We need a small brushless spindle drive for the feed slides in our sheet metal machines: a motor turns a screw, and a nut on it pushes the slide. We'd take 2,000 a year, for new machines and as spares. Service changes the whole drive on site and never opens it, so any unit has to fit any machine. Aim for 400 euros or less each, built and tested.

It feeds with 100 N all shift (10 kg lifted), pushes 250 N for a second, reaches 50 mm/s and travels at least 95 mm. Lost motion at the slide should stay under 0.05 mm. At standstill it must take 500 N along the screw, either way. The screw must also stand 150 N sideways 15 mm ahead of the mounting face, and 0.8 Nm of twist if the nut seizes on it. The machine latches the slide when power is off, and its controller does limits and homing. It's behind covers, with some oil mist but no coolant.

Fixed by the machine: a 16 mm through bore centres the drive, and six M2 screws, evenly spaced on a 19 mm circle, reach 3.5 mm into it. The slide has a 12 mm bore, 13 mm deep, and its key needs a notch 2 mm wide and 1.5 mm deep in the nut's front end. The controller gives 24 V, up to 5 A, for a 25 W motor. It has latching 2 mm pitch sockets: 8 ways for three phases and Hall signals, 10 ways for a differential encoder. Both are 200 mm from the drive. Drives sit side by side at 25 mm, with cables out on one open side. There's 110 mm behind the mounting face and 150 mm ahead of it. The drive rides on a moving head, so keep it under 260 g.

**Design reasoning**

**What the slide asks of the motor**

The room is 25 mm wide, so I build everything on one axis, 22 mm across. A motor beside the screw would take the neighbour's place, or stand where the cables come out.

With a 2 mm lead, 250 N needs 250 × 2 / 2π = 80 mNm at the screw. A 25 W slotless motor of this size gives about 23 mNm continuously, so direct drive falls far short. To push 250 N within that torque, at 81% efficiency for gear and screw, the ratio must be at least 80 / (23 × 0.81) = 4.3. I hold the rotor to 8,000 rpm, and 50 mm/s then allows at most 8,000 × 2 / 60 / 50 = 5.3. One planetary stage fits that window, and two stages would be too slow. Sun 13, planets 15 and ring 44 give 57/13 = 4.38, hence 61 mm/s.

At 100 N the motor gives 9 mNm, which leaves it cool for a whole shift.

**Balls or a sliding nut**

A sliding nut is cheaper. At about 45% efficiency it would ask over 40 mNm of the motor for 250 N, and its wear goes straight into the lost motion. I take 1.2 mm balls on a 6 mm circle.

The screw's diameter follows from buckling. Its core is 4.76 mm. Taken as free at the nut, 120 mm out, it buckles at π² × 210,000 × 25.2 / (4 × 120²) = 0.9 kN. A screw 1 mm thinner with the same balls would buckle at about 0.35 kN, below the 500 N.

The nut fills the slide's bore at 12 × 13 mm. Two single-turn circuits of 16 balls fit in it, each closed by a brass insert, on opposite sides. About 24 balls carry, so 500 N puts 500 / (24 × 0.7) = 30 N on each.

The screw is hardened 420 stainless and the nut 100Cr6. At 2,000 a year and this price, I cut both tracks with a form tool, harden and lap them, and grade the balls to each pair. That avoids paying for thread grinding or rolling dies.

**Holding the screw in a 22 mm head**

The 150 N sideways acts 16.1 mm ahead of the front bearing's middle. The bearings stand 16.1 mm apart, so the front one takes 300 N and the rear one 150 N. A standard 688 (8 × 16 × 5) has over 500 N of static rating. It also suits the machine's 16 mm bore: standing 1.4 mm proud, it centres the drive.

Along the axis, a ball bearing of this size should carry only about a quarter of its static rating, far less than 500 N. So a separate thrust set does that: a fixed centre disc with ten rollers and a turning race on each side. A setting ring is welded to the sleeve once the preload is right. Both ball bearings' seats are 0.1 mm too deep, so they never fight the thrust set.

The screw is a bonded slip fit in the sleeve, because a press fit would disturb that preload. Its shoulder lies behind the front bearing, where the sleeve shares the bending. The weakest section is the bare screw at the sleeve's mouth: 150 × 13.1 / 10.6 = 185 MPa.

Flange and housing are turned from 304 stainless. Aluminium would be lighter, but the 19 mm hole circle leaves only 0.5 mm of wall each side of the M2 threads, and 260 g allows steel there. A laser seam joins the two, with the disc clamped between them.

**A gear that goes together blind**

Module 0.4 with profile shift puts both meshes at 5.8 mm centre distance. The planets run on standard 3 × 8 dowel pins in the carrier. At 0.8 Nm each tooth contact carries 800 / 5.8 / 6 = 23 N, which is light for steel teeth 3.8 mm wide. The carrier's hub is bonded to the screw's journal at about 5.5 MPa under that twist, and its plate is pressed on a knurl as well.

The ring gear is the housing here, with M20 × 0.5 at both ends. When the motor is screwed on, nobody sees the sun enter. So the adapter's nose is guided by the ring's thread crests from 6.2 mm before home, the teeth meet at 3.6 mm and the thread takes at 2.9 mm. Torque reverses at every stroke, so these threads get thread locker.

**Motor and sensors behind it**

Winding and magnet are bought as a matched set, because winding our own would not suit 400 euros at this volume. Round them I build 52 stamped rings of 0.5 mm, a 304 tube with two end shields, and a shaft in two 683 bearings under a wave washer.

A moulded holder behind the stator places the winding and the Hall board. The Hall latches read the rotor magnet's own end, so they need no magnet of their own.

For the encoder, a 6 mm magnet on the shaft's end faces an angle sensor on the axis, with 1.15 mm of air between them. It needs no code disc to centre. Three RS-422 drivers give A, B and index as differential pairs. Holder, encoder base and cap are PBT-GF30 mouldings. They carry ledges, pegs and ribbon grips that would be many cuts if milled, and 2,000 a year pays for the moulds.

**Two ribbons out of one side**

An eight-core ribbon leaves through a notch in the rear shield and a ten-core one through a gap in the encoder cap, both on the open side. Each is squeezed by 0.2 mm on its way out, so a pull does not reach the solder. They end in JST PA plugs, about 235 mm out.

**Building it, and changing it**

1. Stator, rotor, thrust set, carrier and nut are built as groups.
2. The front shield is welded to the empty tube. Stator, rotor, Hall board, rear shield and encoder follow from the rear, then adapter and sun from the front.
3. The housing closes round the thrust set and is welded. Bearings, screw and carrier go in.
4. Ring gear, planets and washer follow, and the motor is screwed on.
5. The nut runs on from a mandrel, and a rubber ring keeps it there in transit.

Most joints are bonded or welded. That suits a drive changed whole, but it cannot be repaired.

**Check against the brief**

- 100 N all shift: met for the motor, 9 of 23 mNm. Life of screw and gear is to be tested.
- 250 N: met, 22 mNm. For a second the motor can give twice that, which also covers the thrust set's drag.
- 50 mm/s: met, 61 mm/s.
- 95 mm travel: met, 110 mm on the screw. It starts 3.5 mm ahead of the mounting face, so 95 mm remain if the machine's plate and screw heads end within 18 mm of that face.
- Lost motion 0.05 mm: about 0.015 mm by calculation, of which 0.01 mm lies in the balls; to be tested.
- 500 N static: met for buckling at 0.9 kN, for the housing's seam, 500 / (π × 20 × 0.4) = 20 MPa, and for the screw's bond when it is pulled, 500 / (π × 4.48 × 15) = 2.4 MPa, where retaining compound holds over 15. Denting of the ball tracks is to be tested.
- 150 N sideways: met by calculation, 300 N on a bearing rated over 500 N, and 185 MPa in a screw that yields above 1,000.
- 0.8 Nm: met in screw (45 MPa), hub and teeth by calculation; the locked threads are to be tested.
- 24 V, 25 W: met by the bought set.
- Machine bore, hole circle, slide and sockets: met, 16 mm bearing, six M2 on 19 mm, 12 × 13 mm nut with its 2 × 1.5 mm notch, 8 and 10 ways at 2 mm.
- Any unit in any machine: met in its fits. The M20 threads aren't timed yet, so the ribbons can leave up to 30° off the open side; time them, or check the room there.
- Oil mist: not shown. Bearings and ribbon outlets aren't sealed, so boards and grease must be tested in it.
- Room: met, 22 mm wide, 96.2 mm behind and 135 mm ahead.
- Cable reach 200 mm: met, about 235 mm.
- 260 g: met, the pieces add up to 236 g and the two ribbons to about 10 g.
- 400 euros: not costed; quotes and assembly times are due before release. The bought motor set, standard bearings and pins, and lapped tracks serve it.

Weak spots still open:

- The nut has no wipers, so dust under the covers shortens its life. The slide should carry them.
- At about 2.7 A the motor can push 500 N, and the controller can give 5 A, so its current limit must be set below 2.7 A; a 3 A peak is too high. The buyer has yet to confirm this.
- The rubber ring is no end stop, so the controller's limits must act before it.
- The 150 N sideways holds only near the flange. With the nut right out, the same bearing moment comes from 20 N, so the slide must be well aligned; its tolerance is to be asked for.

design.py (build123d, millimetres) builds the pieces and their assembly, and ends with product, the parts list, where each made piece names the folder of its shop programs. Its other words: bodies: what moves as one, the first standing still; joins: how the copies of a body hold; joints: a tree, each at 0 in the pose drawn; flexible: thin and springy; couples: gears, screws, belts and cables; cables: drawn only; order: each copy with the way it comes from, and how far; show: about six seconds of the product at work; stands: false if it is held, hung or bolted down; mounted: what a wall, door or bench holds; part_of: the larger machine; carries: the load of its use; yearly: how many are made in a year; spec: the ratings, loads, sizes and flows of such a product; lead: screwed in along its way; drives: what moves each axis; tools: tool points with their payload. Part 1 of 2:

FILE: design.py
"""Brushless ball screw spindle drive, 22 mm: encoder, slotless motor, one planetary stage, thrust head, 6 x 2 ball screw.

Every coaxial piece is built about its own z axis, with +z toward the screw's tip and +x toward the ribbons.
"""
import functools
import math

from build123d import *


# ---------------------------------------------------------------- outside
BODY_D = 22
FLANGE_L = 5
HOUSING_L = 9.3
RING_L = 20.7
ADAPTER_L = 3
MOTOR_L = 48.5
ENCODER_L = 9.7
FRONT_RIM = 1  # what shows of the motor's end shields
REAR_RIM = 2.3
BASE_L = 3
CAP_D = 16
SCREW_FREE = 135
MOUNT_PCD, MOUNT_HOLES, MOUNT_DEPTH, MOUNT_TURN = 19, 6, 4, 30  # mounting face: 6 x M2, 4 deep
M2, M2_PITCH, M2_CLEAR = 2, 0.4, 2.2
MOUTH_D = 2.3  # countersinks of the mounting holes and the spanner hole
PILOT_L = 1.4  # the front bearing stands proud and centres the drive
HEAD_TURN = -8  # where the head's thread stops, against the ribbons
SPANNER_D, SPANNER_DEPTH, SPANNER_AT, SPANNER_TURN = 2, 2, 6.7, -120
WELD_AT, WELD_W, WELD_DEPTH = 1, 0.4, 0.08  # laser track on the bearing housing
SEAM, EDGE, LEAD_IN = 0.15, 0.2, 0.3  # chamfers
SLIP, TIGHT, PILOT_PLAY, BOND = 0.02, 0.02, 0.03, 0.04  # on the diameter: bearing seats, press fits, turned pilots, glue lines
MOULDED_PLAY = 0.2
SHUT_OFF = 3  # lean of the edges along which a mould's halves shut on each other

# ---------------------------------------------------------------- ball screw
LEAD = 2
SCREW_D = 5.8
BALL_PCD = 6
BALL_D = 1.2  # graded in steps of 0.002 to each lapped pair of screw and nut, for 0.01 of end play
TRACK_R, TRACK_OFFSET = 0.66, 0.04  # gothic arch in screw and nut: contact at 45 degrees
ARCH_FROM, ARCH_TO = 25, 60  # degrees from the root; the flank runs on straight to the crest
ROOT_W, ROOT_DEPTH = 0.4, 0.62  # relief that the balls never touch, below their centres; it holds the grease
CENTRE_D, CENTRE_MOUTH, CENTRE_DEPTH = 1, 1.6, 2
JOURNAL_D, JOURNAL_R = 4.5, 0.3  # one seat for the thrust sleeve and the carrier's hub, and its root radius
STUB_D, KNURL_L = 4, 3.2  # the knurl passes freely through both seats, and bites in the carrier's plate only
NUT_D, NUT_L, NUT_BORE = 12, 13, 6.3
NUT_AT, NUT_TURN = 11.5, -56
NOTCH_W, NOTCH_DEPTH, NOTCH_TURN = 2, 1.5, 90
INSERT_L, INSERT_SEAT = 5, 4.65  # head: length along the nut, and its flat seat from the axis
INSERT_AT = [(9, 0), (4, 180)]  # along the nut, and round it
WINDOW_W, WINDOW_L, WINDOW_R, INSERT_PLAY = 4.6, 4, 0.9, 0.04
INSERT_BACK_D = NUT_D - 0.2  # the bonded inserts stay inside the nut's ground 12 g6, which fits the slide's bore
INSERT_BORE = 5.9  # its lips reach below the balls' centres, and so scoop them out of the track
RETURN_ARC, RETURN_LIFT, RETURN_R = 84, 0.6, 0.65  # S channel over the crest
CIRCUIT_BALLS = 16
KEEPER_BORE, KEEPER_CORD, KEEPER_AT = 5.5, 2, 128.4
STROKE, STROKE_BACK = 110, 8
STATIC_LOAD, RADIAL_LOAD, RADIAL_AT = 500, 150, 15  # N along the screw, and N across it so far from the flange

# ---------------------------------------------------------------- bearing head
OUT_BORE, OUT_D, OUT_W = 8, 16, 5  # bearing 688
OUT_SHOULDER, SHOULDER_L = 9.6, 0.5  # bears on the inner ring only
CHAMBER_D = 14.8
SPIGOT_D, SEAM_GAP = 20, 0.05  # the seam stays open, so that the spigot clamps the centre disc
SLEEVE_NOSE = 1.9
BARREL_D, COLLAR_D = 6.5, 13
RACE_D, RACE_T = 13.5, 1
DISC_D, DISC_BORE, DISC_T = 18, 7, 2.5
ROLLER_D, ROLLER_L, ROLLER_PCD, ROLLERS = 1.5, 2.2, 10.5, 10
CAGE_D, CAGE_BORE, CAGE_T, POCKET_PLAY = 14.5, 6.7, 0.91, 0.2
SETTING_L = 2.2
THREAD_D, THREAD_PITCH = 20, 0.5  # M20 x 0.5 at both ends of the ring gear
RELIEF_W, RELIEF_D, RING_PILOT_D, RING_PILOT_L = 0.9, 19.3, 20.2, 1.2
TEETH_RELIEF_W = 1.5  # the thread's run-out in front of the ring's teeth

# ---------------------------------------------------------------- planetary stage, 57 : 13
MODULE, PRESSURE_ANGLE, BACKLASH = 0.4, 20, 0.03
SUN_TEETH, PLANET_TEETH, RING_TEETH, PLANETS = 13, 15, 44, 3
SUN_SHIFT, PLANET_SHIFT = 0.3, 0.26  # the ring's teeth are shifted as the planets'
RATIO = 1 + RING_TEETH / SUN_TEETH
ORBIT_R = MODULE * (RING_TEETH - PLANET_TEETH) / 2
RING_BORE = 17.2  # over the tips of its teeth, which are cut back to clear the planets' roots
SUN_W, PLANET_W, PLANET_PLAY, END_PLAY = 4.4, 3.8, 0.2, 0.1
TOOTH_CHAMFER = 0.4  # leads the teeth into mesh
PIN_D, PIN_L, PIN_PLAY, PIN_HOLE = 3, 8, 0.03, 2.985  # the undersize reamer for a 3 m6 dowel
CARRIER_D, CARRIER_T = 16.8, 4
WASHER_D, WASHER_BORE, WASHER_T = 19.1, 7, 0.3
NOSE_D, ADAPTER_THREAD_L, ADAPTER_BORE = 19.4, 2.9, 8  # the adapter's pilot, its thread with the relief, and the sun's way through it
MOTOR_PCD, MOTOR_SCREWS, MOTOR_SCREW_L, MOTOR_TAPPED, SCALLOP_W = 15, 3, 5, 2.8, 4.2

# ---------------------------------------------------------------- motor
TUBE_BORE, TUBE_FRONT_BORE = 20.4, 20
MOTOR_PILOT_D, MOTOR_PILOT_L, FRONT_SHIELD_L = 10, 1.5, 4.5
MOTOR_BORE, MOTOR_BEARING_D, MOTOR_BEARING_W, LIP_D = 3, 7, 3, 5.8  # bearing 683
SHAFT_D, SHAFT_FLAT = MOTOR_BORE - SLIP, 2.6
SUN_BORE, SUN_FLAT = MOTOR_BORE + BOND, SHAFT_FLAT + BOND - MOTOR_BORE / 2  # with room for what hardening moves
ROTOR_BORE, ROTOR_COLLAR_D, ROTOR_COLLAR_L = 4, 4.8, 1  # the shaft between its bearings, and the magnet's stop
LAMINATION_D, LAMINATION_BORE, LAMINATION_T, LAMINATIONS = 20.3, 15, 0.5, 52
STACK_L = LAMINATIONS * LAMINATION_T
LINER_D, LINER_T, WINDING_BORE, WINDING_OVER = 14.9, 0.1, 11, 2
MAGNET_D = 10.4
BALANCE_D, BALANCE_T = 10, 2
REAR_SPIGOT_L, RECESS_D, RECESS_DEPTH = 4.2, 18.4, 2.2
WAVE_D, WAVE_BORE, WAVE_T, WAVE_H = 6.8, 5.4, 0.1, 0.5  # 0.8 high when free
OUTLET_W, OUTLET_FROM = 14, 5  # the ribbon's notch in the rear shield
BOARD_T = 0.8
HALL_BOARD_D, HALL_BOARD_FLAT, HALL_BOARD_BORE = 18.4, 8.4, 4.8
HALL_R, HALL_GAP = 4.6, 5.5  # the latches read the end of the rotor magnet itself, so the rotor needs no timing
HALL_ROW = 6  # the ribbon's holes, from the axis
LEAD_R, LEAD_TURNS, LEAD_HOLE = 6.8, (-100, -120, -140), 1  # the winding's three ends, which are formed in fixed places to its phases
HOLDER_T, HOLDER_BORE, HOLDER_LEDGE, HOLDER_PLAY, HOLDER_DRAFT = 1, 11.2, 0.5, 0.1, 0.5
SADDLE_T = 0.8  # the holder's lip over the tube's end, under the ribbon

# ---------------------------------------------------------------- encoder
WALL, DRAFT = 0.8, 1
LID_T, LID_CHORD, GAP_ANGLE = 0.8, 4.7, 65  # the cap is open toward the ribbon, and the base's wall fills that gap
BASE_BORE, POCKET_DEPTH, POCKET_RIM = 9, 1.6, 1.3
CAP_SPIGOT_L = 1.2
BASE_R, CAP_R, INNER_R = 0.6, 0.5, 0.3  # rounded rims, and inside corners
TONGUE_L, TONGUE_CORE = 3.5, (7, 1.2)
PEG_D, PEG_L, PEG_R, PEG_TURNS = 1.6, 1.2, 8.3, (120, 240)
POST_D, POST_R, POST_TURNS, STUD_D, STUD_HOLE = 1.8, 5.5, (48, -48, 180), 0.9, 1.1  # the first two carry studs
ENCODER_BOARD_D, ENCODER_ROW = 13.6, 0
WHEEL_D, WHEEL_BORE, WHEEL_T, WHEEL_GAP = 6, 2, 3, 2.9  # gap to the board, of which the sensor takes 1.75

# ---------------------------------------------------------------- ribbons and plugs
CORE_PITCH, MOTOR_CORE_D, ENCODER_CORE_D, BEND_R = 1.27, 1.25, 1.2, 3.9
GRIP, GRIP_AT, GRIP_W = 0.2, 2.2, 0.6  # how far each ribbon's jacket is squeezed, and the cap's rib that does it
MOTOR_GAP = MOTOR_CORE_D - GRIP  # between the holder's saddle and the base's tongue
MOTOR_COLOURS = ["#5a3020", "#b01e1e", "#e0641e", "#d8b020", "#3c9632", "#2450b4", "#46287d", "#4b4b58"]
ENCODER_COLOURS = ["#c3c6cf"] * 10
PLUG_PITCH, PLUG_L, PLUG_T, PLUG_END = 2, 8, 3.6, 1  # JST PA
MOTOR_LATCH_W, ENCODER_LATCH_W, LATCH_T, LATCH_GAP = 5, 8, 0.9, 0.6
# How each ribbon lies: x, y, z of its middle, and how far its width leans from upright.
MOTOR_RUN = [(-13.3, 85.2, 11, 0), (-16.6, 82.8, 10.8, 2), (-18.7, 78, 10.5, 3), (-21, 69, 10, 4), (-23, 60, 9, 2), (-28.5, 47, 8, -4),
             (-33, 36, 7, -12), (-34.5, 26, 6, -10), (-37, 11, 5.5, -4), (-39, -10, 5.2, -2), (-41, -25, 5.2, -2), (-47, -51, 5.2, -2),
             (-50, -66, 5.2, 2), (-48.5, -86, 5.5, 18), (-45.5, -114, 6.5, 30), (-43.8, -131, 7, 30)]
ENCODER_RUN = [(-11.5, 93.8, 11, 3), (-15.4, 89.7, 11, 5), (-21, 80, 10.5, -2), (-24.3, 70, 10, -4), (-27.5, 61, 9, -6), (-32.8, 49, 8.5, -13),
               (-40, 29, 8, -24), (-44, 11, 7, -22), (-48.5, -6, 6.5, -21), (-51.5, -18, 6.3, -26), (-58.5, -40, 6.3, -17), (-62.8, -56, 6.3, -24),
               (-65.7, -70, 6.5, -40), (-67.2, -85, 6.8, -44), (-67.3, -96, 7.2, -39), (-68.5, -110, 8, -38)]
# Middle of each plug's mouth, then its heading, rise and lean.
MOTOR_PLUG = ((-42, -155.6, 9.7), -75, 8, 28)
ENCODER_PLUG = ((-76.6, -137.4, 9.9), -102, 4, -42)

# ---------------------------------------------------------------- stations along the axis, from the mounting face
Z_HOUSING = -FLANGE_L
Z_RING = Z_HOUSING - HOUSING_L
Z_ADAPTER = Z_RING - RING_L
Z_MOTOR = Z_ADAPTER - ADAPTER_L
Z_TUBE = Z_MOTOR - FRONT_RIM
Z_BASE = Z_MOTOR - MOTOR_L
Z_REAR_SHIELD = Z_BASE + REAR_RIM
Z_END = Z_BASE - ENCODER_L
Z_FRONT_BEARING = PILOT_L - OUT_W
Z_SCREW = Z_FRONT_BEARING  # the screw's shoulder lies behind the front bearing, where the sleeve takes three quarters of the bending
Z_RACE = Z_HOUSING
Z_DISC = Z_RACE - RACE_T - ROLLER_D
Z_REAR_RACE = Z_DISC - DISC_T - ROLLER_D
Z_SETTING = Z_REAR_RACE - RACE_T
Z_CARRIER = Z_SETTING - SETTING_L
CARRIER_L = OUT_W + SHOULDER_L + CARRIER_T
Z_PLANET = Z_CARRIER - CARRIER_L - PLANET_PLAY
Z_WASHER = Z_PLANET - PLANET_W - PLANET_PLAY
Z_SUN = Z_PLANET - PLANET_PLAY
Z_MOTOR_BEARING = Z_TUBE - MOTOR_BEARING_W
Z_BALANCE = Z_MOTOR_BEARING - SHOULDER_L - ROTOR_COLLAR_L
Z_STACK = Z_BALANCE - BALANCE_T
Z_HOLDER = Z_STACK - STACK_L
Z_HALL_BOARD = Z_HOLDER - HALL_GAP - BOARD_T
Z_REAR_BEARING = Z_REAR_SHIELD + REAR_SPIGOT_L - RECESS_DEPTH - MOTOR_BEARING_W
Z_ENCODER_BOARD = Z_END + LID_T + CORE_PITCH
Z_WHEEL = Z_ENCODER_BOARD + BOARD_T + WHEEL_GAP
TUBE_L = Z_TUBE - Z_REAR_SHIELD
SHAFT_L = Z_SUN - Z_WHEEL
CAP_L = ENCODER_L - BASE_L
CAP_BORE = CAP_D - 2 * WALL
WINDING_L = STACK_L + 2 * WINDING_OVER
WINDING_D = LINER_D - 2 * LINER_T - BOND
THREAD_L = SCREW_FREE - Z_SCREW
HUB_L = CARRIER_L - CARRIER_T
JOURNAL_L = Z_SCREW - Z_CARRIER + HUB_L
STUB_L = CARRIER_T - LEAD_IN

UP = (Align.CENTER, Align.CENTER, Align.MIN)
DOWN = (Align.CENTER, Align.CENTER, Align.MAX)


# ================================================================ turned contours
def contour(outside, inside):
    """Outside and inside of a turned piece as (diameter, z), front to rear. A third number chamfers that corner."""
    loop = [*outside, *reversed(inside)]
    corners = []
    for k, (d, z, *chamfer_by) in enumerate(loop):
        if not chamfer_by:
            corners.append([(d, z)])
            continue
        ways = [Vector((other[0] - d) / 2, other[1] - z).normalized() * chamfer_by[0] for other in (loop[k - 1], loop[(k + 1) % len(loop)])]
        corners.append([(d + 2 * way.X, z + way.Y) for way in ways])
    return sum(corners[:len(outside)], []), sum(corners[len(outside):], [])[::-1]


def half_section(shape):
    outside, inside = shape
    with BuildSketch(Plane.XZ) as section:
        Polygon(*[(d / 2, z) for d, z in [*reversed(outside), *inside]], align=None)
    return section.sketch


def plain_ring(d, bore, length, edge):
    return contour([(d, 0, edge), (d, -length, edge)], [(bore, 0, edge), (bore, -length, edge)])


def polar(radius, degrees):
    return radius * math.cos(math.radians(degrees)), radius * math.sin(math.radians(degrees))


# Both radial bearings' seats are END_PLAY too deep, so that the thrust set alone locates the screw.
FLANGE = contour(
    [(BODY_D, 0, LEAD_IN), (BODY_D, -FLANGE_L, SEAM), (SPIGOT_D - PILOT_PLAY, -FLANGE_L), (SPIGOT_D - PILOT_PLAY, Z_DISC, LEAD_IN)],
    [(OUT_D + SLIP, 0, EDGE), (OUT_D + SLIP, Z_FRONT_BEARING - END_PLAY), (CHAMBER_D, Z_FRONT_BEARING - END_PLAY), (CHAMBER_D, Z_DISC, EDGE)])

HOUSING_DISC, HOUSING_SEAT = Z_DISC - Z_HOUSING, Z_CARRIER + END_PLAY - Z_HOUSING
HOUSING_RELIEF, HOUSING_END = -HOUSING_L - RING_PILOT_L, HOUSING_SEAT - END_PLAY - OUT_W
HOUSING = contour(
    [(BODY_D, -SEAM_GAP, SEAM), (BODY_D, -WELD_AT + WELD_W / 2), (BODY_D - 2 * WELD_DEPTH, -WELD_AT), (BODY_D, -WELD_AT - WELD_W / 2),
     (BODY_D, -HOUSING_L, SEAM), (RING_PILOT_D - PILOT_PLAY, -HOUSING_L), (RING_PILOT_D - PILOT_PLAY, HOUSING_RELIEF), (RELIEF_D, HOUSING_RELIEF),
     (RELIEF_D, HOUSING_RELIEF - RELIEF_W), (THREAD_D, HOUSING_RELIEF - RELIEF_W), (THREAD_D, HOUSING_END, LEAD_IN)],
    [(SPIGOT_D, -SEAM_GAP, EDGE), (SPIGOT_D, HOUSING_DISC - END_PLAY), (DISC_D, HOUSING_DISC - END_PLAY, EDGE), (DISC_D, HOUSING_DISC - DISC_T),
     (CHAMBER_D, HOUSING_DISC - DISC_T), (CHAMBER_D, HOUSING_SEAT), (OUT_D + SLIP, HOUSING_SEAT), (OUT_D + SLIP, HOUSING_END, LEAD_IN)])

SLEEVE = contour(
    [(OUT_BORE - SLIP, SLEEVE_NOSE, LEAD_IN), (OUT_BORE - SLIP, Z_FRONT_BEARING), (OUT_SHOULDER, Z_FRONT_BEARING), (OUT_SHOULDER, Z_FRONT_BEARING - SHOULDER_L),
     (COLLAR_D, Z_FRONT_BEARING - SHOULDER_L, SEAM), (COLLAR_D, Z_RACE, SEAM), (BARREL_D - 2 * SLIP, Z_RACE), (BARREL_D - 2 * SLIP, Z_CARRIER, EDGE)],
    [(SCREW_D + SLIP, SLEEVE_NOSE, EDGE), (SCREW_D + SLIP, Z_SCREW), (JOURNAL_D, Z_SCREW, JOURNAL_R), (JOURNAL_D, Z_CARRIER, SEAM)])

RACE = contour([(RACE_D, 0, SEAM), (RACE_D, -RACE_T)], [(BARREL_D, 0, SEAM), (BARREL_D, -RACE_T)])
DISC = plain_ring(DISC_D - 2 * SLIP, DISC_BORE, DISC_T, EDGE)

SETTING_RING = contour(
    [(COLLAR_D, 0, SEAM), (COLLAR_D, SHOULDER_L - SETTING_L, SEAM), (OUT_SHOULDER, SHOULDER_L - SETTING_L), (OUT_SHOULDER, -SETTING_L)],
    [(BARREL_D, 0, EDGE), (BARREL_D, -SETTING_L, LEAD_IN)])  # with the sleeve's chamfer, a groove for the weld

CARRIER = contour(
    [(OUT_BORE - SLIP, 0, LEAD_IN), (OUT_BORE - SLIP, -OUT_W), (OUT_SHOULDER, -OUT_W), (OUT_SHOULDER, -HUB_L),
     (CARRIER_D, -HUB_L, EDGE), (CARRIER_D, -CARRIER_L, EDGE)],
    [(JOURNAL_D, 0, LEAD_IN), (JOURNAL_D, -HUB_L), (STUB_D, -HUB_L - LEAD_IN), (STUB_D, -CARRIER_L, EDGE)])

RING_THREAD_FROM = -RING_PILOT_L - EDGE
RING_THREAD_TO = HOUSING_END + HOUSING_L - EDGE
TEETH_FROM, TEETH_TO = RING_THREAD_TO - TEETH_RELIEF_W, Z_WASHER - Z_RING
RING_SEAT_TO = ADAPTER_THREAD_L + RELIEF_W - RING_L
RING = contour(
    [(BODY_D, 0, SEAM), (BODY_D, -RING_L, SEAM)],
    [(RING_PILOT_D, 0, EDGE), (RING_PILOT_D, RING_THREAD_FROM), (THREAD_D, RING_THREAD_FROM), (THREAD_D, RING_THREAD_TO),
     (RING_PILOT_D, RING_THREAD_TO), (RING_PILOT_D, TEETH_FROM), (RING_BORE, TEETH_FROM), (RING_BORE, TEETH_TO),
     (NOSE_D, TEETH_TO), (NOSE_D, RING_SEAT_TO, EDGE), (RING_PILOT_D, RING_SEAT_TO), (RING_PILOT_D, RING_SEAT_TO - RELIEF_W),
     (THREAD_D, RING_SEAT_TO - RELIEF_W), (THREAD_D, -RING_L, EDGE)])

# The nose is guided in the ring from 6.2 before home, the teeth meet at 3.6 and the thread takes at 2.9. Only the shoulder seats: the washer keeps END_PLAY.
ADAPTER_NOSE, PILOT_FLOOR = Z_WASHER - WASHER_T - END_PLAY - Z_ADAPTER, MOTOR_PILOT_L + LEAD_IN - ADAPTER_L
ADAPTER = contour(
    [(NOSE_D - PILOT_PLAY, ADAPTER_NOSE, LEAD_IN), (NOSE_D - PILOT_PLAY, ADAPTER_THREAD_L + LEAD_IN), (THREAD_D, ADAPTER_THREAD_L), (THREAD_D, RELIEF_W),
     (RELIEF_D, RELIEF_W), (RELIEF_D, 0), (BODY_D, 0, SEAM), (BODY_D, -ADAPTER_L, SEAM)],
    [(ADAPTER_BORE, ADAPTER_NOSE, EDGE), (ADAPTER_BORE, PILOT_FLOOR), (MOTOR_PILOT_D, PILOT_FLOOR), (MOTOR_PILOT_D, -ADAPTER_L, LEAD_IN)])

FRONT_SHIELD = contour(
    [(MOTOR_PILOT_D - PILOT_PLAY, MOTOR_PILOT_L, LEAD_IN), (MOTOR_PILOT_D - PILOT_PLAY, 0), (BODY_D, 0, SEAM), (BODY_D, -FRONT_RIM, SEAM),
     (TUBE_FRONT_BORE - PILOT_PLAY, -FRONT_RIM), (TUBE_FRONT_BORE - PILOT_PLAY, -FRONT_SHIELD_L, LEAD_IN)],
    [(LIP_D, MOTOR_PILOT_L, EDGE), (LIP_D, -FRONT_RIM), (MOTOR_BEARING_D + SLIP, -FRONT_RIM), (MOTOR_BEARING_D + SLIP, -FRONT_SHIELD_L, LEAD_IN)])

TUBE_STEP = Z_STACK + LAMINATION_T - Z_TUBE  # one sheet clear of the stack, since the stator stops on its holder's lip
TUBE = contour(
    [(BODY_D, 0, SEAM), (BODY_D, -TUBE_L, SEAM)],
    [(TUBE_FRONT_BORE, 0, EDGE), (TUBE_FRONT_BORE, TUBE_STEP), (TUBE_BORE, TUBE_STEP), (TUBE_BORE, -TUBE_L, EDGE)])

WAVE_SEAT = Z_REAR_BEARING - WAVE_H - Z_REAR_SHIELD
REAR_SHIELD = contour(
    [(TUBE_BORE - SLIP, REAR_SPIGOT_L, LEAD_IN), (TUBE_BORE - SLIP, 0), (BODY_D, 0, SEAM), (BODY_D, -REAR_RIM, SEAM)],
    [(RECESS_D, REAR_SPIGOT_L), (RECESS_D, REAR_SPIGOT_L - RECESS_DEPTH), (MOTOR_BEARING_D + SLIP, REAR_SPIGOT_L - RECESS_DEPTH, LEAD_IN),
     (MOTOR_BEARING_D + SLIP, WAVE_SEAT), (WAVE_BORE, WAVE_SEAT), (WAVE_BORE, -REAR_RIM, SEAM)])

BALANCE_RING = plain_ring(BALANCE_D, ROTOR_BORE, BALANCE_T, SEAM)

# Two ground shoulders alone space the bearings, so the wave washer's room is kept within 0.17 of its 0.3 of travel.
FRONT_SHOULDER, REAR_SHOULDER = Z_MOTOR_BEARING - Z_SUN, Z_REAR_BEARING + MOTOR_BEARING_W - Z_SUN
COLLAR_FROM, COLLAR_TO, WHEEL_SHOULDER = FRONT_SHOULDER - SHOULDER_L, Z_BALANCE - Z_SUN, WHEEL_T - SHAFT_L
SHAFT = contour(
    [(SHAFT_D, 0, LEAD_IN), (SHAFT_D, FRONT_SHOULDER), (ROTOR_BORE - SLIP, FRONT_SHOULDER), (ROTOR_BORE - SLIP, COLLAR_FROM),
     (ROTOR_COLLAR_D, COLLAR_FROM), (ROTOR_COLLAR_D, COLLAR_TO), (ROTOR_BORE - SLIP, COLLAR_TO), (ROTOR_BORE - SLIP, REAR_SHOULDER),
     (SHAFT_D, REAR_SHOULDER), (SHAFT_D, WHEEL_SHOULDER, SEAM), (WHEEL_BORE - BOND, WHEEL_SHOULDER), (WHEEL_BORE - BOND, -SHAFT_L, LEAD_IN)],
    [(0, 0), (0, -SHAFT_L)])

SCREW_END = -JOURNAL_L - STUB_L
CENTRE_CONE = (CENTRE_MOUTH - CENTRE_D) / 2 / math.tan(math.radians(30))
SCREW = contour(
    [(SCREW_D, THREAD_L, LEAD_IN), (SCREW_D, 0), (JOURNAL_D - SLIP, 0), (JOURNAL_D - SLIP, 2 * LEAD_IN - JOURNAL_L),
     (STUB_D + TIGHT, -JOURNAL_L), (STUB_D + TIGHT, SCREW_END, LEAD_IN)],
    [(CENTRE_MOUTH, THREAD_L), (CENTRE_D, THREAD_L - CENTRE_CONE), (CENTRE_D, THREAD_L - CENTRE_DEPTH), (0, THREAD_L - CENTRE_DEPTH - 0.3 * CENTRE_D), (0, SCREW_END)])

NUT = contour([(NUT_D, NUT_L, EDGE), (NUT_D, 0, EDGE)], [(NUT_BORE, NUT_L, LEAD_IN), (NUT_BORE, 0, LEAD_IN)])


def turned(shape):
    with BuildPart() as piece:
        revolve(half_section(shape), Axis.Z)
    return piece.part


# ================================================================ ball screw
def arch(degrees, radius=TRACK_R):
    """A point of the track's flank, as depth and offset from the balls' centre line. The flank is struck from beyond that line."""
    return tuple(v - TRACK_OFFSET for v in polar(radius, degrees))


def track_turn(way):
    """One right-hand turn of the ball track, from z = 0 on +x. way: -1 for the screw's, 1 for the nut's."""
    mouth = (0, arch(ARCH_TO)[1] + arch(ARCH_TO)[0] / math.tan(math.radians(ARCH_TO)))
    corners = [(ROOT_DEPTH, ROOT_W / 2), arch(ARCH_FROM), arch((ARCH_FROM + ARCH_TO) / 2), arch(ARCH_TO), mouth]
    upper, lower = ([(BALL_PCD / 2 + way * depth, side * offset) for depth, offset in corners] for side in (1, -1))
    with BuildPart() as turn:
        with BuildSketch(Plane.XZ):
            with BuildLine():
                Polyline(upper[1], upper[0], lower[0], lower[1])
                Polyline(upper[3], upper[4], lower[4], lower[3])
                for side in (upper, lower):
                    ThreePointArc(*side[1:4])
            make_face()
        sweep(path=Edge.make_helix(LEAD, LEAD, BALL_PCD / 2), is_frenet=True)
    return turn.part


def ball_path(degrees):
    """The balls' centre line about the middle of an insert: one turn of the helix, and the S that leads over the crest back to its start."""
    degrees = (degrees + 180) % 360 - 180
    t = min(max(degrees / RETURN_ARC + 0.5, 0), 1)
    back = t ** 3 * (6 * t * t - 15 * t + 10)
    radius = BALL_PCD / 2 + RETURN_LIFT * abs(math.sin(math.pi * t)) ** 1.5
    return Vector(*polar(radius, degrees), LEAD * (0.5 + degrees / 360 - back))


def circuit():
    """Ball centres, evenly spaced round one circuit."""
    line = Edge.make_spline([ball_path(a) for a in range(0, 360, 5)], periodic=True)
    return [line @ (k / CIRCUIT_BALLS) for k in range(CIRCUIT_BALLS)]


@functools.cache
def make_screw():
    track = track_turn(-1)
    with BuildPart() as screw:
        revolve(half_section(SCREW), Axis.Z)  # the stub's last KNURL_L carry a straight knurl
        fillet(screw.edges().filter_by(GeomType.CIRCLE).filter_by_position(Axis.Z, -0.01, 0.01).sort_by(SortBy.RADIUS)[0], JOURNAL_R)
        with Locations(*[(0, 0, LEAD * k) for k in range(-1, math.ceil(THREAD_L / LEAD) + 1)]):
            add(track, mode=Mode.SUBTRACT)
    return screw.part


@functools.cache
def make_nut():
    track = track_turn(1)
    with BuildPart() as nut:
        revolve(half_section(NUT), Axis.Z)
        with Locations(*[(0, 0, LEAD * k) for k in range(-1, math.ceil(NUT_L / LEAD) + 1)]):
            add(track, mode=Mode.SUBTRACT)
        for z, turn in INSERT_AT:
            seat = Plane((*polar(INSERT_SEAT, turn), z), x_dir=(0, 0, 1), z_dir=(*polar(1, turn), 0))
            with BuildSketch(seat):  # cross slot for the insert's head
                Rectangle(INSERT_L, NUT_D)
            extrude(amount=NUT_D / 2, mode=Mode.SUBTRACT)
            with BuildSketch(seat):  # window into the track
                RectangleRounded(WINDOW_L, WINDOW_W, WINDOW_R)
            extrude(amount=-INSERT_SEAT + 1, mode=Mode.SUBTRACT)
        with BuildSketch(Plane.XY.offset(NUT_L)):  # the slide's key holds the nut by this notch
            with PolarLocations(NUT_D / 2, 1, NOTCH_TURN):
                Rectangle(NUT_D, NOTCH_W)
        extrude(amount=-NOTCH_DEPTH, mode=Mode.SUBTRACT)
    return nut.part


def channel_section(degrees):
    """The return channel's U, square to the balls' path and open toward the screw."""
    at = ball_path(degrees)
    along = (ball_path(degrees + 0.5) - ball_path(degrees - 0.5)).normalized()
    outward = Vector(*polar(1, degrees))
    with BuildSketch(Plane(at, x_dir=outward - along * outward.dot(along), z_dir=along)) as section:
        with BuildLine():
            ThreePointArc((0, -RETURN_R), (RETURN_R, 0), (0, RETURN_R))
            Polyline((0, RETURN_R), (-RETURN_R - EDGE, RETURN_R), (-RETURN_R - EDGE, -RETURN_R), (0, -RETURN_R))
        make_face()
    return section.sketch


@functools.cache
def make_insert():
    """Built about the screw's axis, on +x."""
    with BuildPart() as insert:
        with BuildSketch(Plane.YZ.offset(INSERT_SEAT)):  # head
            Rectangle(NUT_D, INSERT_L - INSERT_PLAY)
        extrude(amount=NUT_D / 2)
        with BuildSketch(Plane.YZ.offset(INSERT_SEAT)):  # plug
            RectangleRounded(WINDOW_W - INSERT_PLAY, WINDOW_L - INSERT_PLAY, WINDOW_R)
        extrude(amount=-INSERT_SEAT)
        Cylinder(INSERT_BACK_D / 2, NUT_L, rotation=(0, 0, 180), mode=Mode.INTERSECT)
        Cylinder(INSERT_BORE / 2, NUT_L, rotation=(0, 0, 180), mode=Mode.SUBTRACT)
        loft([channel_section(a) for a in range(-63, 64, 7)], mode=Mode.SUBTRACT)
    return insert.part


def make_ball():
    with BuildPart() as ball:
        Sphere(BALL_D / 2)
    return ball.part


def make_keeper():
    with BuildPart() as keeper:
        Torus((KEEPER_BORE + KEEPER_CORD) / 2, KEEPER_CORD / 2)  # as sold; on the screw it is stretched by 5%
    return keeper.part


# ================================================================ bearing head
def make_flange():
    with BuildPart() as flange:
        revolve(half_section(FLANGE), Axis.Z)
        with PolarLocations(MOUNT_PCD / 2, MOUNT_HOLES, MOUNT_TURN):
            CounterSinkHole(M2 / 2, MOUTH_D / 2, MOUNT_DEPTH, 90)
    return flange.part


def make_housing():
    with BuildPart() as housing:
        revolve(half_section(HOUSING), Axis.Z)
        with Locations(Plane.YZ.offset(BODY_D / 2).shift_origin((BODY_D / 2, 0, -SPANNER_AT))):  # for a hook spanner
            CounterSinkHole(SPANNER_D / 2, MOUTH_D / 2, SPANNER_DEPTH, 90)
    return housing.part


def make_sleeve():
    return turned(SLEEVE)


def make_race():
    return turned(RACE)


def make_disc():
    return turned(DISC)


def make_setting_ring():
    return turned(SETTING_RING)


def make_cage():
    with BuildPart() as cage:
        with BuildSketch():
            Circle(CAGE_D / 2)
            Circle(CAGE_BORE / 2, mode=Mode.SUBTRACT)
            with PolarLocations(ROLLER_PCD / 2, ROLLERS):
                Rectangle(ROLLER_L + POCKET_PLAY, ROLLER_D + POCKET_PLAY, mode=Mode.SUBTRACT)
        extrude(amount=CAGE_T / 2, both=True)
    return cage.part


def make_roller():
    with BuildPart() as roller:
        Cylinder(ROLLER_D / 2, ROLLER_L)
        chamfer(roller.edges().filter_by(GeomType.CIRCLE), 0.1)
    return roller.part


def bearing_sizes(bore, d):
    """Radii of a miniature bearing's inner shoulder, ball circle and outer shoulder, and its ball."""
    depth = (d - bore) / 2
    return bore / 2 + 0.24 * depth, (bore + d) / 4, d / 2 - 0.2 * depth, 0.33 * depth


def make_bearing_inner(bore, d, width):
    shoulder, circle, _, ball = bearing_sizes(bore, d)
    with BuildPart() as ring:
        revolve(half_section(contour([(2 * shoulder, width), (2 * shoulder, 0)], [(bore, width, SEAM), (bore, 0, SEAM)])), Axis.Z)
        with Locations((0, 0, width / 2)):
            Torus(circle, ball + 0.02, mode=Mode.SUBTRACT)
    return ring.part


def make_bearing_outer(bore, d, width, balls):
    """The outer ring with both shields and the row of balls, as one piece"""
    inner, circle, shoulder, ball = bearing_sizes(bore, d)
    with BuildPart() as ring:
        revolve(half_section(contour([(d, width, EDGE), (d, 0, EDGE)], [(2 * shoulder, width), (2 * shoulder, 0)])), Axis.Z)
        for face, way in ((0, 1), (width, -1)):  # shield: a rolled rim and a raised web
            with BuildSketch(Plane.XZ):
                Polygon(*[(r, face + way * z) for r, z in [(shoulder, 0.35), (circle + 0.4 * ball, 0.35), (circle + 0.2 * ball, 0.12), (inner + 0.1, 0.12),
                                                           (inner + 0.1, 0.32), (circle, 0.32), (circle + 0.2 * ball, 0.55), (shoulder, 0.55)][::way]], align=None)
            revolve(axis=Axis.Z)
        with Locations((0, 0, width / 2)), PolarLocations(circle, balls):
            Sphere(ball, rotation=(0, 90, 0))
    return ring.part


# ================================================================ planetary stage
def flank(teeth, shift, thinner, low, high):
    """Points (radius, degrees from the tooth's middle) up one involute flank."""
    alpha = math.radians(PRESSURE_ANGLE)
    base = MODULE * teeth / 2 * math.cos(alpha)
    at_base = (math.pi / 2 + 2 * shift * math.tan(alpha) - thinner / MODULE) / teeth + math.tan(alpha) - alpha
    first, last = (math.sqrt(max((r / base) ** 2 - 1, 0)) for r in (low, high))
    rolls = [math.sqrt(first ** 2 + (last ** 2 - first ** 2) * k / 4) for k in range(5)]
    return [(base * math.hypot(1, roll), math.degrees(at_base - roll + math.atan(roll))) for roll in rolls]


def toothed(teeth, shift, thinner, low, high):
    """An involute outline from radius low to high, with a tooth on +x."""
    side = flank(teeth, shift, thinner, low, high)
    pitch = 360 / teeth
    with BuildSketch() as outline:
        with BuildLine():
            for middle in (pitch * k for k in range(teeth)):
                for way in (-1, 1):
                    Spline(*[polar(r, middle + way * a) for r, a in side])
                    if side[0][0] > low + 1e-6:
                        Line(polar(low, middle + way * side[0][1]), polar(side[0][0], middle + way * side[0][1]))
                CenterArc((0, 0), high, middle - side[-1][1], 2 * side[-1][1])
                CenterArc((0, 0), low, middle + side[0][1], pitch - 2 * side[0][1])
        make_face()
    return outline.sketch


def tip_d(teeth, shift):
    return round(MODULE * (teeth + 2 + 2 * shift), 1)


def pinion_outline(teeth, shift):
    """The teeth, run on a little past the blank's rim."""
    return toothed(teeth, shift, BACKLASH, MODULE * (teeth / 2 - 1.25 + shift), tip_d(teeth, shift) / 2 + SLIP)


RING_ROOT_R = MODULE * (RING_TEETH / 2 + 1.25 + PLANET_SHIFT)
SUN_D, PLANET_D = tip_d(SUN_TEETH, SUN_SHIFT), tip_d(PLANET_TEETH, PLANET_SHIFT)
SUN = contour([(SUN_D, 0, TOOTH_CHAMFER), (SUN_D, -SUN_W)], [(0, 0), (0, -SUN_W)])
PLANET = contour([(PLANET_D, 0, TOOTH_CHAMFER), (PLANET_D, -PLANET_W, TOOTH_CHAMFER)], [(PIN_D + PIN_PLAY, 0, SEAM), (PIN_D + PIN_PLAY, -PLANET_W, SEAM)])


def make_ring_gear():
    with BuildPart() as ring:
        revolve(half_section(RING), Axis.Z)
        gaps = Plane.XY.offset(TEETH_FROM) * toothed(RING_TEETH, PLANET_SHIFT, -BACKLASH, RING_BORE / 2 - 0.1, RING_ROOT_R)
        extrude(gaps, amount=TEETH_FROM - TEETH_TO, dir=(0, 0, -1), mode=Mode.SUBTRACT)
    return ring.part


def make_planet():
    with BuildPart() as planet:
        revolve(half_section(PLANET), Axis.Z)
        extrude(pinion_outline(PLANET_TEETH, PLANET_SHIFT), amount=PLANET_W, dir=(0, 0, -1), mode=Mode.INTERSECT)
    return planet.part


def make_sun():
    with BuildPart() as sun:
        revolve(half_section(SUN), Axis.Z)
        extrude(pinion_outline(SUN_TEETH, SUN_SHIFT), amount=SUN_W, dir=(0, 0, -1), mode=Mode.INTERSECT)
        with BuildSketch():  # D bore for the shaft's flat
            Circle(SUN_BORE / 2)
            with Locations((SUN_FLAT, 0)):
                Rectangle(SHAFT_D, SHAFT_D, align=(Align.MIN, Align.CENTER), mode=Mode.SUBTRACT)
        extrude(amount=-SUN_W, mode=Mode.SUBTRACT)
    return sun.part


def make_carrier():
    with BuildPart() as carrier:
        revolve(half_section(CARRIER), Axis.Z)
        with PolarLocations(ORBIT_R, PLANETS):
            Hole(PIN_HOLE / 2)
    return carrier.part


def make_pin():
    with BuildPart() as pin:
        Cylinder(PIN_D / 2, PIN_L, align=UP)
        fillet(pin.edges().sort_by(Axis.Z)[0], 0.24)
        chamfer(pin.edges().sort_by(Axis.Z)[-1], EDGE)
    return pin.part


def make_washer():
    with BuildPart() as washer:
        Cylinder(WASHER_D / 2, WASHER_T, align=UP)
        Hole(WASHER_BORE / 2)
    return washer.part


def make_adapter():
    with BuildPart() as adapter:
        revolve(half_section(ADAPTER), Axis.Z)
        with BuildSketch():  # scallops for the screw heads, open through the thread
            with PolarLocations(MOTOR_PCD / 2 + SCALLOP_W / 2, MOTOR_SCREWS):
                SlotCenterToCenter(SCALLOP_W, SCALLOP_W)
        extrude(amount=ADAPTER_NOSE, mode=Mode.SUBTRACT)
        with PolarLocations(MOTOR_PCD / 2, MOTOR_SCREWS):
            Hole(M2_CLEAR / 2)
    return adapter.part


def make_motor_screw():
    with BuildPart() as screw:
        Cylinder(M2 / 2, MOTOR_SCREW_L, align=DOWN)
        chamfer(screw.edges().sort_by(Axis.Z)[0], 0.24)
        Cylinder(1.9, 2, align=UP)
        chamfer(screw.edges().sort_by(Axis.Z)[-1], SEAM)
        with BuildSketch(Plane.XY.offset(2)):
            RegularPolygon(0.75, 6, major_radius=False)
        extrude(amount=-1.1, mode=Mode.SUBTRACT)
    return screw.part


# ================================================================ motor
def make_front_shield():
    with BuildPart() as shield:
        revolve(half_section(FRONT_SHIELD), Axis.Z)
        with PolarLocations(MOTOR_PCD / 2, MOTOR_SCREWS):
            Hole(M2 / 2, MOTOR_TAPPED)
    return shield.part


def make_tube():
    return turned(TUBE)


def make_rear_shield():
    with BuildPart() as shield:
        revolve(half_section(REAR_SHIELD), Axis.Z)
        with BuildSketch():  # the ribbon's notch
            with Locations((OUTLET_FROM, 0)):
                Rectangle(BODY_D, OUTLET_W, align=(Align.MIN, Align.CENTER))
        extrude(amount=REAR_SPIGOT_L, both=True, mode=Mode.SUBTRACT)
        with Locations(*[(*polar(PEG_R, turn), -REAR_RIM) for turn in PEG_TURNS]):  # for the encoder base's pegs
            Cylinder(PEG_D / 2, PEG_L + LEAD_IN, align=UP, mode=Mode.SUBTRACT)
    return shield.part


def ring_of(d, bore, length):
    with BuildPart() as ring:
        Cylinder(d / 2, length, align=UP)
        Hole(bore / 2)
    return ring.part


def make_lamination():
    return ring_of(LAMINATION_D, LAMINATION_BORE, LAMINATION_T)


def make_liner():
    return ring_of(LINER_D, LINER_D - 2 * LINER_T, WINDING_L)


def make_winding():
    with BuildPart() as winding:
        Cylinder(WINDING_D / 2, WINDING_L, align=UP)
        Hole(WINDING_BORE / 2)
        fillet(winding.edges().filter_by(GeomType.CIRCLE), 0.6)  # the turns double back at both ends
    return winding.part


def make_shaft():
    with BuildPart() as shaft:
        revolve(half_section(SHAFT), Axis.Z)
        with Locations((SHAFT_FLAT - SHAFT_D / 2, 0, 0)):  # flat for the sun, whose end is its stop
            Box(SHAFT_D, SHAFT_D, SUN_W, align=(Align.MIN, Align.CENTER, Align.MAX), mode=Mode.SUBTRACT)
    return shaft.part


def make_rotor_magnet():
    return turned(plain_ring(MAGNET_D, ROTOR_BORE, STACK_L, EDGE))


def make_balance_ring():
    return turned(BALANCE_RING)


def make_wave_washer():
    wave = (WAVE_H - WAVE_T) / 2
    rims = [Edge.make_spline([(*polar(d / 2, a), wave + wave * math.cos(math.radians(3 * a))) for a in range(0, 360, 10)], periodic=True) for d in (WAVE_BORE, WAVE_D)]
    with BuildPart() as washer:
        extrude(Face.make_surface_from_curves(*rims), amount=WAVE_T, dir=(0, 0, 1))
    return washer.part


def core_row(count, pitch=CORE_PITCH):
    """Where the cores of a ribbon lie across it, first core first."""
    return [(k - (count - 1) / 2) * pitch for k in range(count)]


def make_hall_board():
    with BuildPart() as board:
        Cylinder(HALL_BOARD_D / 2, BOARD_T, align=UP)
        Hole(HALL_BOARD_BORE / 2)
        with Locations((HALL_BOARD_FLAT, 0, 0)):
            Box(HALL_BOARD_D, HALL_BOARD_D, BOARD_T, align=(Align.MIN, Align.CENTER, Align.MIN), mode=Mode.SUBTRACT)
    return board.part


RIBBON_W = len(MOTOR_COLOURS) * CORE_PITCH + MOULDED_PLAY
HOLDER_SLOPE = math.tan(math.radians(HOLDER_DRAFT))
HOLDER_RIM, HOLDER_LIP = Z_HALL_BOARD - Z_HOLDER, Z_REAR_SHIELD - Z_HOLDER
HOLDER_END = HOLDER_LIP - SADDLE_T
HOLDER_D, HOLDER_SEAT_D, HOLDER_LIP_D = TUBE_BORE - HOLDER_PLAY, HALL_BOARD_D + HOLDER_PLAY, BODY_D - MOULDED_PLAY
HOLDER_PLATE_D = HOLDER_D + 2 * HOLDER_SLOPE * (HOLDER_LIP + WINDING_OVER)
HOLDER = contour(
    [(LAMINATION_BORE + 2 * HOLDER_T, 0), (LAMINATION_BORE + 2 * HOLDER_T, -WINDING_OVER), (HOLDER_PLATE_D, -WINDING_OVER),
     (HOLDER_D, HOLDER_LIP), (HOLDER_LIP_D, HOLDER_LIP), (HOLDER_LIP_D, HOLDER_END)],
    [(LAMINATION_BORE, 0, LEAD_IN), (LAMINATION_BORE, -WINDING_OVER), (HOLDER_BORE, -WINDING_OVER), (HOLDER_BORE, -WINDING_OVER - HOLDER_T),
     (HOLDER_SEAT_D - 2 * HOLDER_LEDGE, -WINDING_OVER - HOLDER_T), (HOLDER_SEAT_D - 2 * HOLDER_LEDGE, -HALL_GAP), (HOLDER_SEAT_D, -HALL_GAP),
     (HOLDER_SEAT_D - 2 * HOLDER_SLOPE * (HOLDER_END + HALL_GAP), HOLDER_END)])


def half_arm(z):
    """Half the width of the holder's arm, which tapers to its lip and keys the rear shield at the mouth of its notch."""
    return (OUTLET_W - MOULDED_PLAY) / 2 + (z - HOLDER_LIP - REAR_SPIGOT_L) * math.tan(math.radians(SHUT_OFF))


def make_board_holder():
    """Stops and clocks the winding, seats the Hall board, keys the rear shield and keeps the ribbon off the tube. z = 0 is the face on the stack."""
    half_root, half_lip = half_arm(HOLDER_RIM), half_arm(HOLDER_END)
    saddle_r = BEND_R - MOTOR_GAP / 2
    with BuildPart() as holder:
        revolve(half_section(HOLDER), Axis.Z)
        rims = holder.edges().filter_by(GeomType.CIRCLE).group_by(Axis.Z)  # the lip's edge, and the inside corner on each side of the plate
        fillet([rims[k].sort_by(SortBy.RADIUS)[n] for k, n in ((0, -1), (3, -1), (4, -2))], INNER_R)
        with BuildSketch(Plane.YZ):  # behind the board only the arm stands, in the shield's notch
            with Locations((0, HOLDER_RIM)):
                Rectangle(BODY_D, BODY_D, align=(Align.CENTER, Align.MAX))
            Polygon((-half_lip, HOLDER_END), (half_lip, HOLDER_END), (half_root, HOLDER_RIM), (-half_root, HOLDER_RIM), align=None, mode=Mode.SUBTRACT)
        extrude(amount=BODY_D, mode=Mode.SUBTRACT)
        with Locations((0, 0, HOLDER_RIM)):
            Box(BODY_D, BODY_D, BODY_D, align=(Align.MAX, Align.CENTER, Align.MAX), mode=Mode.SUBTRACT)
        with BuildSketch(Plane.XZ):  # saddle, rounded to the ribbon's bend
            with Locations((HALL_ROW + BEND_R, HOLDER_END + saddle_r)):
                Rectangle(BEND_R, BEND_R, align=(Align.MAX, Align.MAX))
                Circle(saddle_r, mode=Mode.SUBTRACT)
        extrude(amount=RIBBON_W / 2, both=True, mode=Mode.SUBTRACT)
        with BuildSketch(Plane.XY.offset(-WINDING_OVER - HOLDER_T)):  # key for the board's flat
            Circle(HOLDER_SEAT_D / 2 + EDGE)
            with Locations((HALL_BOARD_FLAT + HOLDER_PLAY / 2, 0)):
                Rectangle(BODY_D, BODY_D, align=(Align.MIN, Align.CENTER), mode=Mode.INTERSECT)
        extrude(amount=HOLDER_RIM + WINDING_OVER + HOLDER_T, taper=HOLDER_DRAFT)
        with Locations(*[polar(LEAD_R, turn) for turn in LEAD_TURNS]):
            Hole(LEAD_HOLE / 2)
    return holder.part


# ================================================================ encoder
def make_encoder_wheel():
    return turned(plain_ring(WHEEL_D, WHEEL_BORE, WHEEL_T, EDGE))


def make_encoder_board():
    with BuildPart() as board:
        Cylinder(ENCODER_BOARD_D / 2, BOARD_T, align=UP)
        with Locations(*[polar(POST_R, turn) for turn in POST_TURNS[:2]]):
            Hole(STUD_HOLE / 2)
    return board.part


def drafted(d, bore, start, length):
    """Half section of a moulded wall that stands on z = start and thins toward its free end."""
    lean = abs(length) * math.tan(math.radians(DRAFT))
    corners = [(bore / 2, start), (d / 2, start), (d / 2 - lean, start + length), (bore / 2 + lean * bool(bore), start + length)]
    with BuildSketch(Plane.XZ) as section:
        Polygon(*corners[::1 if length > 0 else -1], align=None)
    return section.sketch


def sector(half_angle):
    with BuildSketch() as wedge:
        Polygon((0, 0), polar(CAP_D, -half_angle), (CAP_D, 0), polar(CAP_D, half_angle), align=None)
    return wedge.sketch


LEDGE = Z_BASE - Z_ENCODER_BOARD  # from the base's front face to where the ribbon lies
Z_MOTOR_RIBBON = Z_REAR_SHIELD - SADDLE_T - MOTOR_GAP / 2

def make_encoder_base():
    """z = 0 is the face on the motor."""
    with BuildPart() as base:
        Cylinder(BODY_D / 2, BASE_L, rotation=(0, 0, 180), align=DOWN)
        fillet(base.edges().sort_by(Axis.Z)[0], BASE_R)
        Hole(BASE_BORE / 2)
        with BuildSketch():  # tongue that closes the shield's notch
            Circle((BODY_D - MOULDED_PLAY) / 2)
            with Locations((BODY_D / 2, 0)):
                Rectangle(2 * TONGUE_L, OUTLET_W - MOULDED_PLAY, mode=Mode.INTERSECT)
        extrude(amount=REAR_RIM - SADDLE_T - END_PLAY)
        with BuildSketch():  # cored from the motor's side, but for the tongue and the pegs
            Circle(BODY_D / 2 - POCKET_RIM)
            Circle(BASE_BORE / 2 + POCKET_RIM, mode=Mode.SUBTRACT)
            with Locations(*[polar(PEG_R, turn) for turn in PEG_TURNS]):
                Circle(PEG_D / 2 + WALL + MOULDED_PLAY, mode=Mode.SUBTRACT)
            with Locations((BODY_D / 2, 0)):
                Rectangle(2 * (TONGUE_L + INNER_R), OUTLET_W + WALL, mode=Mode.SUBTRACT)
        extrude(amount=-POCKET_DEPTH, mode=Mode.SUBTRACT)
        fillet(base.edges(Select.LAST).filter_by_position(Axis.Z, -POCKET_DEPTH - 0.01, -POCKET_DEPTH + 0.01), INNER_R)
        with Locations((BODY_D / 2, 0, REAR_RIM - SADDLE_T - MOTOR_GAP)):  # its bed presses the ribbon to the holder's saddle
            Box(BODY_D / 2, RIBBON_W, REAR_RIM, align=UP, mode=Mode.SUBTRACT)
        with BuildSketch(Plane.XY.offset(-POCKET_DEPTH)):  # the tongue is cored too, which leaves two ribs across the ribbon
            with Locations((BODY_D / 2 - TONGUE_L / 2 - MOULDED_PLAY, 0)):
                SlotOverall(*TONGUE_CORE, rotation=90)
        extrude(amount=POCKET_DEPTH + REAR_RIM, mode=Mode.SUBTRACT)
        with Locations(*[polar(PEG_R, turn) for turn in PEG_TURNS]):
            Cylinder((PEG_D - MOULDED_PLAY) / 2, PEG_L, align=UP)
        with BuildSketch(Plane.XY.offset(-BASE_L)):  # wall under the ribbon
            Circle(CAP_D / 2)
            Circle((ENCODER_BOARD_D + MOULDED_PLAY) / 2, mode=Mode.SUBTRACT)
            add(sector(GAP_ANGLE), mode=Mode.INTERSECT)
        extrude(amount=BASE_L - LEDGE, taper=DRAFT)
        with BuildSketch(Plane.XY.offset(-BASE_L)):  # spigot for the cap
            Circle((CAP_BORE - MOULDED_PLAY) / 2)
            Circle((CAP_BORE - MOULDED_PLAY) / 2 - WALL, mode=Mode.SUBTRACT)
            add(sector(GAP_ANGLE + 15), mode=Mode.SUBTRACT)
        extrude(amount=-CAP_SPIGOT_L)
        with BuildSketch(Plane.XY.offset(-BASE_L)):  # posts for the board
            with Locations(*[polar(POST_R, turn) for turn in POST_TURNS]):
                Circle(POST_D / 2)
        extrude(amount=BASE_L + BOARD_T - LEDGE, taper=DRAFT)
        with BuildSketch(Plane.XY.offset(BOARD_T - LEDGE)):
            with Locations(*[polar(POST_R, turn) for turn in POST_TURNS[:2]]):
                Circle(STUD_D / 2)
        extrude(amount=-BOARD_T)
    return base.part


def cap_gap():
    """The gap in the cap's wall, which widens from the lid to the rim."""
    with BuildPart() as gap:
        with BuildSketch(Plane.XY.offset(LID_T - CAP_L)):
            add(sector(GAP_ANGLE))
        extrude(amount=CAP_L - LID_T, taper=-SHUT_OFF)
    return gap.part


def make_encoder_cap():
    """z = 0 is its rim, on the base."""
    with BuildPart() as cap:
        revolve(drafted(CAP_D, 0, 0, -CAP_L), Axis.Z)
        fillet(cap.edges().sort_by(Axis.Z)[0], CAP_R)
        revolve(drafted(CAP_BORE, 0, 0, LID_T - CAP_L), Axis.Z, mode=Mode.SUBTRACT)
        fillet(cap.edges(Select.LAST).filter_by(GeomType.CIRCLE).sort_by(Axis.Z)[0], INNER_R)
        add(cap_gap(), mode=Mode.SUBTRACT)
        with Locations((LID_CHORD, 0, 0)):  # the lid ends where the ribbon comes out
            Box(CAP_D, CAP_D, CAP_L, align=(Align.MIN, Align.CENTER, Align.MAX), mode=Mode.SUBTRACT)
        with BuildSketch(Plane.XY.offset(LID_T - CAP_L)):  # presses the ribbon to the board, so that no pull reaches its lands
            with Locations((GRIP_AT, 0)):
                Rectangle(GRIP_W, CAP_BORE)
            Circle((CAP_BORE - MOULDED_PLAY) / 2 - INNER_R, mode=Mode.INTERSECT)
        extrude(amount=CORE_PITCH - ENCODER_CORE_D + GRIP)
    return cap.part


# ================================================================ plugs and ribbons
def make_plug(ways, latch_w):
    """Crimp housing with the openings for its contacts: the mouth on z = 0, the row along x, the latch on +y."""
    width = (ways - 1) * PLUG_PITCH + 2 * PLUG_END
    with BuildPart() as plug:
        Box(width, PLUG_T, PLUG_L, align=DOWN)
        chamfer(plug.edges().group_by(Axis.Z)[-1], EDGE)
        with Locations((0, 0, -PLUG_L)):  # grip at both ends
            Box(width + 1.4, PLUG_T, 1.2, align=UP)
        with Locations((0, PLUG_T / 2 - 0.5, 2 - PLUG_L)):  # keys
            Box(width + 1, 1, 2.2, align=UP)
        with BuildSketch(Plane.YZ):  # latch: rooted at the mouth, with its thumb pad
            top = PLUG_T / 2 + LATCH_GAP
            Polygon((PLUG_T / 2, -0.6), (PLUG_T / 2, -1.8), (top, -1.8), (top, -PLUG_L), (top + LATCH_T + 0.5, -PLUG_L), (top + LATCH_T + 0.5, 1.8 - PLUG_L),
                    (top + LATCH_T, 2.2 - PLUG_L), (top + LATCH_T, -1.2), (top + 0.3, -0.6), align=None)
        extrude(amount=latch_w / 2, both=True)
        with Locations(*[(way * (latch_w / 2 + 0.9), PLUG_T / 2 + 0.4, -PLUG_L) for way in (-1, 1)]):  # guards beside the latch
            Box(0.8, 0.8, PLUG_L - 0.6, align=UP)
        with Locations(*[(x, 0, 0) for x in core_row(ways, PLUG_PITCH)]):
            Box(0.8, 0.8, 3, align=DOWN, mode=Mode.SUBTRACT)
        with Locations(*[(x, 0, -PLUG_L) for x in core_row(ways, PLUG_PITCH)]):
            Box(1.5, 2, 2.5, align=UP, mode=Mode.SUBTRACT)
    return plug.part


DRIVE = Plane((0, 0, BODY_D / 2), x_dir=(-1, 0, 0), z_dir=(0, -1, 0))
FRONT, REAR = DRIVE.z_dir, -DRIVE.z_dir


def at(z, turn=0):
    """A place on the centre line."""
    return DRIVE.location * Pos(0, 0, z) * Rot(0, 0, turn)


def point(x, y, z):
    return DRIVE.from_local_coords((x, y, z))


def across(along, lean):
    """The way from a ribbon's first core to its last."""
    left = Vector(0, 0, 1).cross(along).normalized()
    return -(along.cross(left) * math.cos(math.radians(lean)) + left * math.sin(math.radians(lean)))


def plug_plane(mouth, heading, rise, lean, latch_left):
    along = Vector(*polar(math.cos(math.radians(rise)), heading), math.sin(math.radians(rise)))
    return Plane(mouth, x_dir=across(along, lean) * (1 if latch_left else -1), z_dir=along)


def ribbon(colours, d, inside, run, plug):
    """One cable a core. inside: (x, z, direction) in the drive, from the board to the outlet."""
    mouth, *_, lean = plug
    into = plug_plane(*plug, True).z_dir
    rear = Vector(mouth) - into * PLUG_L
    middles = [point(inside[-1][0], 0, inside[-1][1]), *[Vector(row[:3]) for row in run], rear]
    alongs = [((b - a).normalized() + (c - b).normalized()).normalized() for a, b, c in zip(middles, middles[1:], middles[2:])]
    cables = []  # the cores are webbed together up to the plug
    for colour, offset, way in zip(colours, core_row(len(colours)), core_row(len(colours), PLUG_PITCH)):
        stops = [(point(x, offset, z), point(*direction) - DRIVE.origin) for x, z, direction in inside]
        stops += [(middle + across(along, row[3]) * offset, along) for middle, along, row in zip(middles[1:], alongs, run)]
        stops += [(rear + across(into, lean) * way + into * depth, into) for depth in (-1, 2.5)]
        cables.append({"d": d, "finish": f"{colour} plastic", "through": [["frame", list(p), list(v)] for p, v in stops]})
    return cables


def quarter_bend(x, z):
    """From rearward at x to sideways at z."""
    return [(x + BEND_R - c * BEND_R, z + BEND_R - s * BEND_R, (s, 0, -c)) for c, s in (polar(1, degrees) for degrees in (0, 45, 90))]


def winding_lead(turn):
    ends = [point(*polar(LEAD_R, turn), z) for z in (Z_STACK + WINDING_OVER - WINDING_L + 0.2, Z_HALL_BOARD + BOARD_T)]
    return {"d": 0.4, "finish": "copper", "through": [["frame", list(p), list(REAR)] for p in ends]}


# ================================================================ assembly
NUT_PLACE = at(NUT_AT, NUT_TURN)
INSERT_PLACES = [NUT_PLACE * Pos(0, 0, z) * Rot(0, 0, turn) for z, turn in INSERT_AT]
BALL_PLACES = [place * Pos(centre) for place in INSERT_PLACES for centre in circuit()]
SCREW_TURN = NUT_TURN - (NUT_AT - Z_SCREW) / LEAD * 360  # its track meets the nut's
ORBIT_TURNS = [360 / PLANETS * k for k in range(PLANETS)]
PLANET_PLACES = [at(Z_PLANET) * Pos(*polar(ORBIT_R, turn)) * Rot(0, 0, turn * (1 - RING_TEETH / PLANET_TEETH)) for turn in ORBIT_TURNS]
CAGE_PLACES = [at(Z_DISC + ROLLER_D / 2), at(Z_REAR_RACE + ROLLER_D / 2)]
MOTOR_SCREW_TURN = 60

if __name__ == "__main__":
    out_inner, out_outer = make_bearing_inner(OUT_BORE, OUT_D, OUT_W), make_bearing_outer(OUT_BORE, OUT_D, OUT_W, 11)
    motor_inner, motor_outer = make_bearing_inner(MOTOR_BORE, MOTOR_BEARING_D, MOTOR_BEARING_W), make_bearing_outer(MOTOR_BORE, MOTOR_BEARING_D, MOTOR_BEARING_W, 8)
    ball, roller, cage, race, lamination = make_ball(), make_roller(), make_cage(), make_race(), make_lamination()
